Subject: Interface board for our thermo-chiller's operator panel

We build thermo-chillers for process tools. We need an open circuit board with connectors to join the processor module, the display panel and the cabinet wiring. A technician swaps it whole, with the power off. We need 2,000 a year.

The board mounts behind the operator panel on four M3 spacers, on a 140 x 80 mm rectangle. We can add spacers if you tell us where. Without module, panel or cables, it must fit within 165 mm along the long side, 130 mm front to rear and 32 mm in height. The panel door is light, so keep it under 80 g.

The module plugs in on one side near the front edge and the panel on the other. Both have IEC 60603-13 box headers with 0.64 mm pins, key slots facing the middle of the board. The module has a 2 x 20 and a 2 x 13 in line, centres 68.58 mm apart, and reaches up to 60 mm rearward from them. The panel's 2 x 20 is centred 35.3 mm right of and 44.5 mm behind the centre of the four spacers, seen from the module side.

Cables arrive from the rear: a ten-way IEC 60603-13 ribbon plug, and two identical three-way power plugs at 3.81 mm pitch. One power cable brings 5 V, the other passes it on, and it must not matter which goes where. Each plug may be pushed home with 30 N and must stay in when tugged with 30 N, yet come out by hand without tools.

Pressing on the module or panel must not bend the board more than 1 mm, or soldered parts may crack. Module, panel and board together draw up to 3 W. The cabinet air is dry, 0 to 50 °C.

Our electronics group will draw the circuit onto your board. They need at least 75 cm² for small parts, clear of connectors and screw heads.

## Design

**What pushes on the board**

The electrical load is small: 3 W at 5 V is 0.6 A. The mechanical load comes from plugging. I allow 1.5 N a contact, so a 2 x 20 socket takes 60 N and the 2 x 13 takes 39 N. The module therefore presses down with 99 N along the front edge, and the panel pushes up with 60 N at the rear. The cables add 30 N each, level with the board.

**Sockets on both faces**

The module and panel sit on opposite sides with fixed headers. I could put every socket on top and run a 40-way cable round to the panel, but that adds a cable and one more connection. Instead, two upright sockets stand on top at the front and a third hangs underneath at the rear right, where the panel's header is.

The panel's header also sets the board's depth. Its outer pin row lies 45.8 mm behind the centre, so the board runs to 50 mm and leaves 3.7 mm between those holes and the edge. The length is 150 mm, which puts the corner screws 5 mm in from the ends. The two front sockets and the gap between them take 115 mm of that.

**Cables out of the rear edge**

Upright cable headers would use up most of the height. The lower socket is 9.4 mm tall and the board 1.6 mm thick, so the top face is already at 11 mm. A power bay 15 mm deep would end at 26 mm before counting its floor, and the cables, which arrive from the rear, would have to bend down into it from above. Angled headers let the plugs enter level. The tallest, the power header, stands 17.6 mm above the board, for 28.6 mm overall.

The two power plugs go one above the other in a single header 20.6 mm wide. Two headers side by side would not fit between the left corner screw and the panel socket's tails once the ribbon header and its open levers are in. Both bays have the same keying ribs and are to be wired alike, so either can take the supply.

The power header is also kept clear of the module, which reaches to 16.5 mm behind centre. The header starts at 33.2 mm.

**Keeping the ribbon in**

A plain ribbon header holds by friction alone. Ten contacts at 1.5 N give 15 N at best, half the required tug. I choose a header with two long latch levers whose hooks close behind the plug.

The levers swing 30 degrees. A finger pressing with 10 N about 18 mm from the pivot gives 10 x 18 / 5.3 = 34 N at the tip of the toe, which lifts the plug 2.7 mm. Shut, the levers reach 18 mm past the board's edge. Open, the left one still clears the power header by 8.6 mm.

The power plugs have side catches that hook behind lips inside each bay.

**Four spacers are not enough**

Take the board as a beam 140 mm long between the corner screws, with its full 100 mm width sharing the load. Its second moment is 100 x 1.6³ / 12 = 34 mm⁴, and FR4 has a modulus of about 20 GPa. The module's two pushes act 41 and 31 mm from the ends. Summing F·a(3L² − 4a²)/(48EI) gives about 6 mm at mid-span. The real figure is no better, because the load sits at one edge.

A thicker board could cure this, but it would need about 2.9 mm. That adds some 36 g, which breaks the mass limit, and it buries the connectors' 3 mm tails almost completely. I keep 1.6 mm, which leaves 1.4 mm of tail for the solder, and ask for three more spacers, one by each socket.

The front two are 8.5 mm behind the socket centreline, at (24, -35) and (-35, -35) mm from the board's centre. A 6 mm screw head there stays 2.5 mm off the socket body, which leaves room for the wall of the module's header. The third is at (24, 30.5), 14 mm in front of the panel socket's centreline.

**The board itself**

The board is FR4 with four copper layers: signals outside, ground and 5 V planes inside. At 2,000 a year it is etched, laminated, drilled, plated and routed in the usual way. That asks only for a flat outline and round holes.

Screw holes are 3.5 mm for M3. Lead holes are 0.2 to 0.3 mm over the diagonal of each lead: 1.0 mm for socket tails, 1.1 mm for ribbon pins, 1.3 mm for power blades and 3.0 mm for the power header's legs. Two 3 mm tooling holes sit at the front corners.

All small parts go on top, so one reflow pass is enough. With a 7.5 mm circle kept free at each screw, the band between the two extra front screws and the rear one is 58 x 150 mm, or 87 cm².

**Connectors from the catalogue**

All five connectors are bought complete. Four have the standard IEC 60603-13 mating shape and the power header its maker's own, and 2,000 boards a year give no reason to tool our own.

The housings and levers are glass-filled, flame-retardant PBT. The sockets have phosphor bronze fork contacts, gold-plated. Their tines stand 0.5 mm apart, so a 0.64 mm pin spreads them and is gripped. A key 3.6 mm wide on each socket enters the header's 4.1 mm slot and prevents reversed plugging.

The headers have brass blades and pins. The power header also has two soldered legs near the board's edge. A 30 N push on the upper bay, 13.3 mm above the board, tries to tip the header towards the middle of the board. The legs are 12.3 mm from the edge that it tips over, so they share 30 x 13.3 / 12.3 = 32 N, or 16 N each. A 30 N tug tips it the other way, about the board's edge, which is only 4.5 mm from the legs. Alone they would have to hold 30 x 13.3 / 4.5 = 89 N, so the six blade tails further in must share that load.

**Order of assembly**

1. Print paste, place the small parts and reflow.
2. Insert the two front sockets, the ribbon header and the power header from above, then solder them from below.
3. Insert the panel socket from below, hold it there, and solder its tails from the top face with an iron. Fitted earlier, it would hang in the way of the soldering from below.
4. Wash and test. The sockets' feet are relieved so that flux rinses out.

In the chiller, all seven screws go in before the module or panel is plugged on. Both come off before any screw is removed.

**Check against the brief**

- Room: met. 150 mm long, 118 mm deep with the levers shut (114 mm open), 28.6 mm high, against 165, 130 and 32 mm.
- Mass under 80 g: to be weighed. The bare laminate is 150 x 100 x 1.6 mm x 1.85 g/cm³ = 44 g, and the connectors bring it to about 70 g. That leaves 10 g for copper, solder and small parts. Two full planes of 35 µm copper, in place of laminate, would add 7 g and probably break the limit. They must be 18 µm, which adds 4 g, and the electronics group must keep the rest within 6 g.
- Module, panel and ribbon interfaces: met. The front sockets are 27 x 2.54 = 68.58 mm apart, the panel socket is at (35.3, 44.5), and all are IEC 60603-13.
- Power plug interface: shown for pitch and ways only. The plugs' make has to be asked for before the header is ordered.
- Power plugs interchangeable: met, as both bays have the same size and keying. The circuit must join the two rows of blades way for way.
- Bending under 1 mm: to be tested. I estimate up to 0.25 mm under the module and 0.5 mm under the panel with all seven screws fitted.
- 30 N push: to be tested on the soldered headers.
- 30 N tug: to be tested on all three cable plugs.
- Release by hand: to be tested. The levers lift the ribbon plug 2.7 mm off pins that stand 6 mm proud, so fingers must draw it the rest of the way.
- Supply: met at the connectors. 0.6 A compares with 5 A for the power header and 1 A for each socket contact. That leaves at most 4.4 A, less any derating at 50 °C, for the second power cable. The brief doesn't give the current it passes on, so the buyer must name it.
- Small-part area: met, 87 cm² against 75.
- Dry air, 0 to 50 °C: met for board and connectors. Dry air needs no seal, and 3 W over 0.03 m² of open surface at 10 W/m²K adds 10 °C, while FR4 and PBT stand 100 °C.

The main weak spot is the dependence on the three extra screws. If a technician leaves them out, plugging in the module bends the board by millimetres. The board's print must therefore number all seven holes, which isn't in the model yet. Parts nearest the rear extra screw also see the most strain, an estimated 0.08% that is still to be measured, so the circuit layout should keep brittle parts away from it.

design.py (build123d, millimetres) builds the pieces and their assembly, and ends with product, the parts list, where each made piece names the folder of its shop programs.

FILE: design.py
"""Display interface board of a thermo-chiller: one made board and five catalogue connectors."""
from math import cos, radians, tan

from build123d import *


# Board
BOARD_L, BOARD_W, BOARD_T = 150, 100, 1.6
SCREW_HOLE, SCREW_X, SCREW_Y = 3.5, 70, 40  # M3 clearance, on the chiller's spacers
SOCKET_SCREWS = [(24, -35), (-35, -35), (24, 30.5)]  # a spacer beside each socket takes its plugging force
TOOLING_HOLE, TOOLING_Y = 3, -45
FORK_HOLE, PIN_HOLE, BLADE_HOLE, LEG_HOLE = 1.0, 1.1, 1.3, 3.0  # plated, 0.2 to 0.3 over the leads
GRID = 2.54
TAIL = 3  # from a connector's seat to the tips of its leads; without their solder fillets

# Places of the connectors on the board
POWER_AT = (-53, 33.5)
RIBBON_AT = (-10.7, 41)
PORT_SOCKET_AT = (29.1, -43.5)
BUS_SOCKET_AT = (PORT_SOCKET_AT[0] - 27 * GRID, PORT_SOCKET_AT[1])
PANEL_SOCKET_AT = (35.3, 44.5)

# Sockets: they take 0.64 mm square pins and enter IEC 60603-13 box headers
LONG_COLUMNS, SHORT_COLUMNS = 20, 13
SOCKET_W, SOCKET_H, SOCKET_END = 6, 9.4, 3.6
SOCKET_LEAD_L, SOCKET_LEAD_H = 0.6, 2.4
FOOT_H, FOOT_INSET = 2.3, 0.1
LONG_RELIEFS = [(1, 2), (5, 6), (9, 10), (13, 14), (17, 19)]  # first and last column of each
SHORT_RELIEFS = [(1, 2), (5, 7), (10, 12)]
MOUTH, THROAT, MOUTH_DEPTH = 2, 0.9, 0.7
CAVITY_L, CAVITY_H = 1.9, 8.3  # the slot that a fork is pressed into
KEY_W, KEY_PROUD, KEY_H, KEYWAY_W, KEYWAY_DEPTH = 3.6, 0.7, 5.5, 1, 0.5
FORK_T, FORK_TAIL_W, FORK_STEM_W = 0.4, 0.6, 1.2
FORK_ROOT, FORK_H, FORK_TIP_W, FORK_GAP, FORK_LEAD = 3.4, 8, 1.5, 0.5, 0.8

# Power header: two three-way bays at 3.81 mm pitch, keyed and wired alike
BLADE_COLUMNS, BLADE_PITCH, BLADE_LOW = 3, 3.81, 5.7
BLADE_ROWS = (BLADE_LOW + 2 * BLADE_PITCH, BLADE_LOW)
BLADE_W, BLADE_T, BLADE_TAIL_W, BLADE_TIP = 1.4, 0.6, 0.9, 21  # reach of the tips
POWER_W, POWER_H, POWER_BACK, POWER_FRONT, POWER_EDGE = 20.6, 17.6, -0.3, 26.2, 0.5
POWER_FOOT_H, POWER_FOOT_L, POWER_FOOT_W = 1.4, 17, 4.5
BAY_W, BAY_H, BAY_DEPTH, BAY_MOUTH_W, BAY_LEAD = 17, 7, 15, 19, 1.5
BAY_RIB_W, BAY_RIB_H, BAY_KEY_W, BAY_KEY_H = 1.6, 0.7, 0.6, 0.9
POCKET_W, POCKET_X, POCKET_H, CATCH_H, LEAD_SLOT_W = 3.4, 7.6, 14.6, 3.6, 2.2
COMB_SLIT_W, COMB_SLIT_H = 0.6, 3.5
POCKET_DEPTH, CATCH_LIP, LEAD_SLOT_DEPTH = 8, 4, 6
LEG_X, LEG_Y, LEG_W, LEG_T, LEG_SLIT, LEG_POINT = 7.8, 12, 2.75, 0.4, 0.7, 0.5
LEG_L, LEG_ROOT = 3.4, 2

# Ribbon header: IEC 60603-13, ten ways, long latches
RIBBON_COLUMNS, PIN, PIN_TIP = 5, 0.64, 12.3
RIBBON_W, RIBBON_H, RIBBON_AXIS = 32, 8.2, 4.6
RIBBON_BACK, RIBBON_FLOOR, RIBBON_SHOULDER, RIBBON_FRONT = 3.6, 6.3, 8.5, 15  # depth of the floor
RIBBON_NOSE_W, RIBBON_MOUTH_W, RIBBON_MOUTH_H = 24, 17.9, 6.4
RIBBON_KEY_W, RIBBON_NOTCH_W, RIBBON_NOTCH_DEPTH = 4.1, 13, 4
RIBBON_KEY_WALL = 6.4  # from the floor; the ribbon leaves its plug over this wall
RIBBON_GROOVE_X, RIBBON_GROOVE = 10.3, 1
LUG_W, LUG_H, LUG_HOLE, LUG_HOLE_X = 4.4, 6.8, 1.8, 13.8
RECESS_X, RECESS_W, RECESS_DEPTH = 11, 5, 2
SKID_X, SKID_W = 9, 0.8
PIVOT_X, PIVOT_Y, PIVOT_D, TOE_ROOM, PLAY = 11.5, 7, 1.6, 0.6, 0.1
PIVOT_GRIP = 0.02
LEVER_SWING, LEVER_T, LEVER_HUB, LEVER_L = 30, 3.6, 2.2, 20
LEVER_INSIDE, TOE_REACH = 2.6, 5.3
HOOK_REACH, HOOK_Y, HOOK_H, HOOK_T, HOOK_LEAD = 4.8, 14, 2.2, 5.2, 1.4
GRIP_RIBS, GRIP_PITCH, GRIP_GROOVE = 8, 0.65, 0.35

PLUG_FORCE, CABLE_FORCE, LEVER_FORCE = 1.5, 30, 10  # newtons on one socket contact, a cable plug, a lever
BOARD_Z = SOCKET_H
BOARD_TOP = BOARD_Z + BOARD_T


def socket_leads(columns):
    """Leads in the pin order of IEC 60603-13: odd pins in the row beside the key."""
    return [((c - (columns - 1) / 2) * GRID, row * GRID / 2) for c in range(columns) for row in (1, -1)]


def moved(points, to):
    return [(x + to[0], y + to[1]) for x, y in points]


# Holes in the board; the panel socket is turned over, and on the angled headers the odd pins are the upper row
SCREWS = [(sx * SCREW_X, sy * SCREW_Y) for sx in (-1, 1) for sy in (-1, 1)] + SOCKET_SCREWS
TOOLING = [(sx * SCREW_X, TOOLING_Y) for sx in (-1, 1)]
PORT_LEADS = moved(socket_leads(LONG_COLUMNS), PORT_SOCKET_AT)
BUS_LEADS = moved(socket_leads(SHORT_COLUMNS), BUS_SOCKET_AT)
PANEL_LEADS = moved([(x, -y) for x, y in socket_leads(LONG_COLUMNS)], PANEL_SOCKET_AT)
RIBBON_LEADS = moved([(x, GRID / 2 - y) for x, y in socket_leads(RIBBON_COLUMNS)], RIBBON_AT)
POWER_LEADS = moved([(c * BLADE_PITCH, row * BLADE_PITCH) for c in (-1, 0, 1) for row in (0, 1)], POWER_AT)
POWER_LEGS = moved([(-LEG_X, LEG_Y), (LEG_X, LEG_Y)], POWER_AT)

STANDING = (Align.CENTER, Align.MIN)


def across(y):
    """An upright sketch plane at y; it extrudes toward -y."""
    return Plane.XZ.offset(-y)


def make_board():
    with BuildPart() as board:
        with BuildSketch():
            Rectangle(BOARD_L, BOARD_W)
            for d, places in [(SCREW_HOLE, SCREWS), (TOOLING_HOLE, TOOLING),
                              (BLADE_HOLE, POWER_LEADS), (LEG_HOLE, POWER_LEGS),
                              (PIN_HOLE, RIBBON_LEADS), (FORK_HOLE, PORT_LEADS + BUS_LEADS + PANEL_LEADS)]:
                with Locations(*places):
                    Circle(d / 2, mode=Mode.SUBTRACT)
        extrude(amount=BOARD_T)
    return board.part


def make_socket(columns, reliefs):
    leads = socket_leads(columns)
    first = leads[0][0]
    length = 2 * (SOCKET_END - first)
    with BuildPart() as cavity:
        with BuildSketch(Plane.XY.offset(SOCKET_H)):
            Rectangle(MOUTH, MOUTH)
        with BuildSketch(Plane.XY.offset(SOCKET_H - MOUTH_DEPTH)) as throat:
            Rectangle(THROAT, THROAT)
        loft()
        extrude(throat.sketch, amount=FORK_ROOT + MOUTH_DEPTH - SOCKET_H)
        with BuildSketch():
            Rectangle(CAVITY_L, FORK_T)
        extrude(amount=CAVITY_H)
    with BuildPart() as socket:
        # Body with two keyways, tapered ends and a polarising key
        with BuildSketch(Plane.XY.offset(FOOT_H)):
            Rectangle(length, SOCKET_W)
            with Locations((0, SOCKET_W / 2)), GridLocations((columns - 2) * GRID, 0, 2, 1):
                Rectangle(KEYWAY_W, 2 * KEYWAY_DEPTH, mode=Mode.SUBTRACT)
        extrude(amount=SOCKET_H - FOOT_H)
        top = socket.faces().sort_by(Axis.Z)[-1]
        ends = top.edges().sort_by(Axis.X)
        chamfer([ends[0], ends[-1]], SOCKET_LEAD_L, SOCKET_LEAD_H, reference=top)
        with BuildSketch(across(SOCKET_W / 2)):
            with Locations((0, FOOT_H)):
                Rectangle(KEY_W, KEY_H, align=STANDING)
        extrude(amount=-KEY_PROUD)
        # Foot, relieved so that flux washes out
        with BuildSketch():
            Rectangle(length - 2 * FOOT_INSET, SOCKET_W - 2 * FOOT_INSET)
            for a, b in reliefs:
                with Locations((first + (a + b) / 2 * GRID, 0)):
                    Rectangle((b - a + 1) * GRID, SOCKET_W, mode=Mode.SUBTRACT)
        extrude(amount=FOOT_H)
        with Locations(*leads):
            add(cavity.part, mode=Mode.SUBTRACT)
    return socket.part


def make_long_socket():
    return make_socket(LONG_COLUMNS, LONG_RELIEFS)


def make_short_socket():
    return make_socket(SHORT_COLUMNS, SHORT_RELIEFS)


def make_fork_contact():
    with BuildPart() as fork:
        with BuildSketch(Plane.XZ):
            Polygon((0, -TAIL), (FORK_TAIL_W / 2, -TAIL), (FORK_TAIL_W / 2, 0), (FORK_STEM_W / 2, 0),
                    (FORK_STEM_W / 2, FOOT_H), (CAVITY_L / 2, FOOT_H), (CAVITY_L / 2, FORK_ROOT),
                    (FORK_TIP_W / 2, FORK_H), (THROAT / 2, FORK_H), (FORK_GAP / 2, FORK_H - FORK_LEAD),
                    (THROAT / 2, FORK_ROOT), (0, FORK_ROOT), align=None)
            mirror(about=Plane.YZ)
        extrude(amount=FORK_T / 2, both=True)
    return fork.part


def angled_lead(width, thickness, tail_width, height, reach):
    """A lead that rises from its hole and bends toward +y, to a pointed tip."""
    with BuildPart() as lead:
        with BuildLine(Plane.YZ):
            FilletPolyline((0, 0), (0, height), (reach, height), radius=1.5 * thickness)
        with BuildSketch():
            Rectangle(width, thickness)
        sweep()
        with BuildSketch():
            Rectangle(tail_width, thickness)
        extrude(amount=-TAIL)
        chamfer(lead.edges().group_by(Axis.Y)[-1] + lead.edges().group_by(Axis.Z)[0], thickness / 3)
    return lead.part


def make_upper_blade():
    return angled_lead(BLADE_W, BLADE_T, BLADE_TAIL_W, BLADE_ROWS[0], BLADE_TIP)


def make_lower_blade():
    return angled_lead(BLADE_W, BLADE_T, BLADE_TAIL_W, BLADE_ROWS[1], BLADE_TIP - BLADE_PITCH)


def make_upper_pin():
    return angled_lead(PIN, PIN, PIN, RIBBON_AXIS + GRID / 2, PIN_TIP)


def make_lower_pin():
    return angled_lead(PIN, PIN, PIN, RIBBON_AXIS - GRID / 2, PIN_TIP - GRID)


def make_power_header():
    bays = [(0, z) for z in BLADE_ROWS]
    middle = (POWER_H + POWER_FOOT_H) / 2
    with BuildPart() as header:
        # Shroud on two feet
        with BuildSketch(across(POWER_FRONT)) as shroud:
            with Locations((0, middle)):
                Rectangle(POWER_W, POWER_H - POWER_FOOT_H)
            chamfer(shroud.vertices(), POWER_EDGE)
        extrude(amount=POWER_FRONT - POWER_BACK)
        with BuildSketch():
            with Locations((0, POWER_BACK)):
                Rectangle(POWER_W - 2 * FOOT_INSET, POWER_FOOT_L, align=STANDING)
            with Locations((0, POWER_BACK + LEAD_SLOT_DEPTH)):
                Rectangle(POWER_W - 2 * POWER_FOOT_W, POWER_FOOT_L, align=STANDING, mode=Mode.SUBTRACT)
        extrude(amount=POWER_FOOT_H + POWER_EDGE)
        # Bays with flared mouths and keying ribs
        for z in BLADE_ROWS:
            with BuildSketch(Plane.XY.offset(z)):
                Polygon((0, POWER_FRONT - BAY_DEPTH), (BAY_W / 2, POWER_FRONT - BAY_DEPTH),
                        (BAY_W / 2, POWER_FRONT - BAY_LEAD), (BAY_MOUTH_W / 2, POWER_FRONT),
                        (0, POWER_FRONT), align=None)
                mirror(about=Plane.YZ)
            extrude(amount=BAY_H / 2, both=True, mode=Mode.SUBTRACT)
        with BuildSketch(across(POWER_FRONT - BAY_LEAD)):
            with Locations(*bays):
                with Locations((0, -BAY_H / 2), (-BLADE_PITCH, -BAY_H / 2)):
                    Rectangle(BAY_RIB_W, BAY_RIB_H, align=STANDING)
                with Locations((-BLADE_PITCH / 2, BAY_H / 2 - BAY_KEY_H)):
                    Rectangle(BAY_KEY_W, BAY_KEY_H, align=STANDING)
        extrude(amount=BAY_DEPTH - BAY_LEAD)
        # Pockets in the back, and windows up to the lips that the plugs' catches hook behind
        with BuildSketch(across(POWER_BACK)):
            with Locations((-POCKET_X, middle), (POCKET_X, middle)):
                Rectangle(POCKET_W, POCKET_H)
        extrude(amount=-POCKET_DEPTH, mode=Mode.SUBTRACT)
        with BuildSketch(across(POWER_FRONT - CATCH_LIP)):
            with Locations(*bays):
                with GridLocations(2 * POCKET_X, 0, 2, 1):
                    Rectangle(POCKET_W, CATCH_H)
                with GridLocations(BLADE_PITCH, 0, BLADE_COLUMNS, 1):
                    Rectangle(BLADE_W, BLADE_T)
        extrude(amount=POWER_FRONT, mode=Mode.SUBTRACT)
        # Slots for the blades' tails, with a slit comb between them, and for the retention legs
        with BuildSketch(across(POWER_BACK)):
            with GridLocations(BLADE_PITCH, 0, BLADE_COLUMNS, 1):
                Rectangle(LEAD_SLOT_W, middle + POCKET_H / 2, align=STANDING)
            with Locations((0, middle + (POCKET_H - COMB_SLIT_H) / 2)), GridLocations(BLADE_PITCH, 0, BLADE_COLUMNS - 1, 1):
                Rectangle(COMB_SLIT_W, COMB_SLIT_H)
        extrude(amount=-LEAD_SLOT_DEPTH, mode=Mode.SUBTRACT)
        with BuildSketch():
            with Locations((-LEG_X, LEG_Y), (LEG_X, LEG_Y)):
                Rectangle(LEG_W, LEG_T)
        extrude(amount=LEG_ROOT, mode=Mode.SUBTRACT)
    return header.part


def make_retention_leg():
    with BuildPart() as leg:
        with BuildSketch(Plane.XZ):
            Polygon((0, LEG_ROOT / 2), (LEG_SLIT / 2, LEG_ROOT / 2), (LEG_SLIT / 2, -LEG_L),
                    (LEG_W / 2 - LEG_POINT, -LEG_L), (LEG_W / 2, 2 * LEG_POINT - LEG_L),
                    (LEG_W / 2, LEG_ROOT), (0, LEG_ROOT), align=None)
            mirror(about=Plane.YZ)
        extrude(amount=LEG_T / 2, both=True)
    return leg.part


def make_ribbon_header():
    mid_plane = Plane.XY.offset(RIBBON_AXIS)
    swing = radians(LEVER_SWING)
    with BuildPart() as header:
        # Shroud, tapering to grooved end posts
        with BuildSketch(mid_plane):
            Polygon((0, RIBBON_BACK), (RIBBON_W / 2, RIBBON_BACK), (RIBBON_W / 2, RIBBON_SHOULDER),
                    (RIBBON_NOSE_W / 2, RIBBON_FRONT), (0, RIBBON_FRONT), align=None)
            with Locations((RIBBON_GROOVE_X, RIBBON_FRONT)):
                Rectangle(RIBBON_GROOVE, RIBBON_GROOVE, mode=Mode.SUBTRACT)
            mirror(about=Plane.YZ)
        extrude(amount=RIBBON_H / 2, both=True)
        # Recesses behind the pivots
        with BuildSketch(across(RIBBON_BACK)):
            with Locations((-RECESS_X, LUG_H), (RECESS_X, LUG_H)):
                Rectangle(RECESS_W, RIBBON_H, align=STANDING)
        extrude(amount=-RECESS_DEPTH, mode=Mode.SUBTRACT)
        # Lugs and skids that it stands on
        with BuildSketch(across(RIBBON_BACK)):
            with GridLocations(RIBBON_W - LUG_W, 0, 2, 1):
                Rectangle(LUG_W, LUG_H, align=STANDING)
            with Locations((-LUG_HOLE_X, RIBBON_AXIS), (LUG_HOLE_X, RIBBON_AXIS)):
                Circle(LUG_HOLE / 2, mode=Mode.SUBTRACT)
        extrude(amount=RIBBON_BACK)
        with BuildSketch(across(RIBBON_SHOULDER)):
            with GridLocations(2 * SKID_X, 0, 2, 1):
                Rectangle(SKID_W, RIBBON_AXIS, align=STANDING)
        extrude(amount=RIBBON_SHOULDER - RIBBON_BACK)
        # Mouth, key slot and shortened wall above, notch below, pin holes
        with BuildSketch(across(RIBBON_FRONT)):
            with Locations((0, RIBBON_AXIS)):
                Rectangle(RIBBON_MOUTH_W, RIBBON_MOUTH_H)
                Rectangle(RIBBON_KEY_W, RIBBON_H, align=STANDING)
        extrude(amount=RIBBON_FRONT - RIBBON_FLOOR, mode=Mode.SUBTRACT)
        with BuildSketch(across(RIBBON_FRONT)):
            with Locations((0, RIBBON_AXIS)):
                Rectangle(RIBBON_MOUTH_W, RIBBON_H, align=STANDING)
        extrude(amount=RIBBON_FRONT - RIBBON_FLOOR - RIBBON_KEY_WALL, mode=Mode.SUBTRACT)
        with BuildSketch(across(RIBBON_FRONT)):
            Rectangle(RIBBON_NOTCH_W, RIBBON_AXIS, align=STANDING)
        extrude(amount=RIBBON_NOTCH_DEPTH, mode=Mode.SUBTRACT)
        with BuildSketch(across(RIBBON_FLOOR)):
            with Locations((0, RIBBON_AXIS)), GridLocations(GRID, GRID, RIBBON_COLUMNS, 2):
                Rectangle(PIN, PIN)
        extrude(amount=RIBBON_FLOOR, mode=Mode.SUBTRACT)
        # Lever slots: the floor stops the toe when shut, the slanted end wall stops the back when open
        floor = PIVOT_Y - LEVER_HUB
        wall = [(PIVOT_X + LEVER_HUB / cos(swing) + (y - PIVOT_Y) * tan(swing), y) for y in (floor, RIBBON_FRONT)]
        inner = PIVOT_X - TOE_REACH - TOE_ROOM
        with BuildSketch(mid_plane):
            Polygon((inner, floor), *wall, (inner, RIBBON_FRONT), align=None)
            mirror(about=Plane.YZ)
        extrude(amount=LEVER_T / 2 + PLAY, both=True, mode=Mode.SUBTRACT)
        with Locations((-PIVOT_X, PIVOT_Y), (PIVOT_X, PIVOT_Y)):
            Hole((PIVOT_D - PIVOT_GRIP) / 2)
    return header.part


def make_latch_lever():
    """The right-hand lever, shut, about its pivot; turned over, it is the left-hand one."""
    toe = RIBBON_FLOOR - PIVOT_Y
    tip, brow = Vector(LEVER_HUB, LEVER_L), Vector(HOOK_LEAD - HOOK_REACH, HOOK_Y + HOOK_H)
    with BuildPart() as lever:
        # Toe, stem and ribbed head
        with BuildSketch():
            Circle(LEVER_HUB)
            Polygon((0, -LEVER_HUB), (LEVER_HUB, 0), tip, brow, (-LEVER_INSIDE, HOOK_Y), (-LEVER_INSIDE, toe),
                    (-TOE_REACH, toe), (-TOE_REACH, -LEVER_HUB), align=None)
            with Locations(*[tip + (brow - tip).normalized() * GRIP_PITCH * (n + 1) for n in range(GRIP_RIBS)]):
                Circle(GRIP_GROOVE / 2, mode=Mode.SUBTRACT)
        extrude(amount=LEVER_T / 2, both=True)
        # Hook with its lead-in
        with BuildSketch():
            Polygon((-HOOK_REACH, HOOK_Y), (-LEVER_INSIDE, HOOK_Y), (-LEVER_INSIDE, brow.Y), brow,
                    (-HOOK_REACH, brow.Y - HOOK_LEAD), align=None)
        extrude(amount=HOOK_T / 2, both=True)
        Cylinder(PIVOT_D / 2, RIBBON_H - 2 * PLAY)
    return lever.part


if __name__ == "__main__":
    long_socket, fork, lever, leg = make_long_socket(), make_fork_contact(), make_latch_lever(), make_retention_leg()
    upper_blade, lower_blade = make_upper_blade(), make_lower_blade()
    upper_pin, lower_pin = make_upper_pin(), make_lower_pin()
    left_pivot, right_pivot = [(RIBBON_AT[0] + side * PIVOT_X, RIBBON_AT[1] + PIVOT_Y, BOARD_TOP + RIBBON_AXIS)
                               for side in (-1, 1)]

    def on_top(at):
        return Pos(*at, BOARD_TOP)

    def underneath(at):
        return Pos(*at, BOARD_Z) * Rot(X=180)

    assembly = Compound(children=[
        Pos(Z=BOARD_Z) * make_board(),  # Board-1
        on_top(PORT_SOCKET_AT) * long_socket,  # Long socket-1
        underneath(PANEL_SOCKET_AT) * long_socket,  # Long socket-2
        *[on_top(at) * fork for at in PORT_LEADS],  # Long socket contact
        *[underneath(at) * fork for at in PANEL_LEADS],  # Long socket contact
        on_top(BUS_SOCKET_AT) * make_short_socket(),  # Short socket-1
        *[on_top(at) * fork for at in BUS_LEADS],  # Short socket contact
        on_top(POWER_AT) * make_power_header(),  # Power header-1
        *[on_top(at) * upper_blade for at in POWER_LEADS[::2]],  # Upper blade
        *[on_top(at) * lower_blade for at in POWER_LEADS[1::2]],  # Lower blade
        *[on_top(at) * leg for at in POWER_LEGS],  # Retention leg
        on_top(RIBBON_AT) * make_ribbon_header(),  # Ribbon header-1
        *[on_top(at) * upper_pin for at in RIBBON_LEADS[::2]],  # Upper pin
        *[on_top(at) * lower_pin for at in RIBBON_LEADS[1::2]],  # Lower pin
        Pos(left_pivot) * Rot(Y=180) * Rot(Z=-LEVER_SWING) * lever,  # Latch lever-1
        Pos(right_pivot) * Rot(Z=-LEVER_SWING) * lever,  # Latch lever-2
    ])

    def copies(name, count, skip=0):
        return [f"{name}-{skip + n + 1}" for n in range(count)]

    LONG = "board socket, 2 x 20 ways, 2.54 mm pitch, upright, keyed, 1 A"
    SHORT = "board socket, 2 x 13 ways, 2.54 mm pitch, upright, keyed, 1 A"
    POWER = "shrouded blade header, 2 x 3 ways, 3.81 mm pitch, angled, 5 A"
    RIBBON = "latching ribbon header IEC 60603-13, 2 x 5 ways, angled, 1 A"
    BLACK = {"material": "PBT-GF30 V0", "finish": "#26262b plastic"}
    GOLD = {"material": "phosphor bronze", "finish": "gold"}
    TIN = {"material": "brass C260", "finish": "tin"}  # the mating tips are gold-plated
    port_contacts = copies("Long socket contact", len(PORT_LEADS))
    panel_contacts = copies("Long socket contact", len(PANEL_LEADS), len(PORT_LEADS))
    bus_contacts = copies("Short socket contact", len(BUS_LEADS))
    blades = copies("Upper blade", BLADE_COLUMNS) + copies("Lower blade", BLADE_COLUMNS)
    pins = copies("Upper pin", RIBBON_COLUMNS) + copies("Lower pin", RIBBON_COLUMNS)
    legs, levers = copies("Retention leg", 2), copies("Latch lever", 2)
    housings = {"Long socket-1": port_contacts, "Long socket-2": panel_contacts, "Short socket-1": bus_contacts,
                "Power header-1": blades + legs, "Ribbon header-1": pins}
    latches = [("left latch", levers[0], left_pivot, -1), ("right latch", levers[1], right_pivot, 1)]

    product = {
        "name": "Chiller display interface board",
        "yearly": 2000,
        "part_of": "thermo-chiller", "stands": False, "mounted": ["Board-1"],
        "pieces": {
            "Board": {"folder": "board", "material": "FR4", "finish": "green"},
            "Long socket": {"bought": LONG, **BLACK},
            "Long socket contact": {"bought": LONG, **GOLD},
            "Short socket": {"bought": SHORT, **BLACK},
            "Short socket contact": {"bought": SHORT, **GOLD},
            "Power header": {"bought": POWER, **BLACK},
            "Upper blade": {"bought": POWER, **TIN},
            "Lower blade": {"bought": POWER, **TIN},
            "Retention leg": {"bought": POWER, **TIN},
            "Ribbon header": {"bought": RIBBON, **BLACK},
            "Upper pin": {"bought": RIBBON, **TIN},
            "Lower pin": {"bought": RIBBON, **TIN},
            "Latch lever": {"bought": RIBBON, **BLACK},
        },
        "bodies": {"board": ["Board-1"], **{name: [copy] for name, copy, _, _ in latches}},
        "joins": [[copy, "Board-1", "solder"] for metal in housings.values() for copy in metal]
                 + [[copy, housing, "press"] for housing, metal in housings.items() for copy in metal],
        "joints": [{"name": name, "type": "hinge", "on": "board", "moves": name, "at": pivot, "axis": [0, 0, way],
                    "range": [0, LEVER_SWING], "holds_by": [copy, "Ribbon header-1"]}
                   for name, copy, pivot, way in latches],
        "stops": [{"joint": name, "at": angle, "between": [copy, "Ribbon header-1"]}
                  for name, copy, _, _ in latches for angle in (0, LEVER_SWING)],
        "order": [
            {"put": ["Board-1"]},
            {"put": ["Long socket-1", *port_contacts], "from": [0, 0, 1], "travel": 15},
            {"put": ["Short socket-1", *bus_contacts], "from": [0, 0, 1], "travel": 15},
            {"put": ["Ribbon header-1", *pins, *levers], "from": [0, 0, 1], "travel": 15},
            {"put": ["Power header-1", *blades, *legs], "from": [0, 0, 1], "travel": 15},
            {"put": ["Long socket-2", *panel_contacts], "from": [0, 0, -1], "travel": 15},
        ],
        "show": [
            {"move": {"left latch": LEVER_SWING, "right latch": LEVER_SWING}, "seconds": 3},
            {"move": {"left latch": 0, "right latch": 0}, "seconds": 3},
        ],
        "spec": {
            "size": [BOARD_L, None, BOARD_TOP + POWER_H], "grams": 70, "volts": 5, "watts": 3, "range_c": [0, 50],
            "mates": [["Long socket-1", "box header 2x20"], ["Long socket-2", "box header 2x20"],
                      ["Short socket-1", "box header 2x13"], ["Ribbon header-1", "ribbon plug 2x5"],
                      ["Power header-1", "blade plug 3.81"]],
            "loads": [{"on": "Long socket-1", "newtons": PLUG_FORCE * len(PORT_LEADS), "way": [0, 0, -1]},
                      {"on": "Long socket-2", "newtons": PLUG_FORCE * len(PANEL_LEADS), "way": [0, 0, 1]},
                      {"on": "Short socket-1", "newtons": PLUG_FORCE * len(BUS_LEADS), "way": [0, 0, -1]},
                      {"on": "Ribbon header-1", "newtons": CABLE_FORCE, "way": [0, -1, 0]},
                      {"on": "Power header-1", "newtons": CABLE_FORCE, "way": [0, -1, 0]},
                      *[{"joint": name, "newtons": LEVER_FORCE} for name, _, _, _ in latches]],
        },
    }
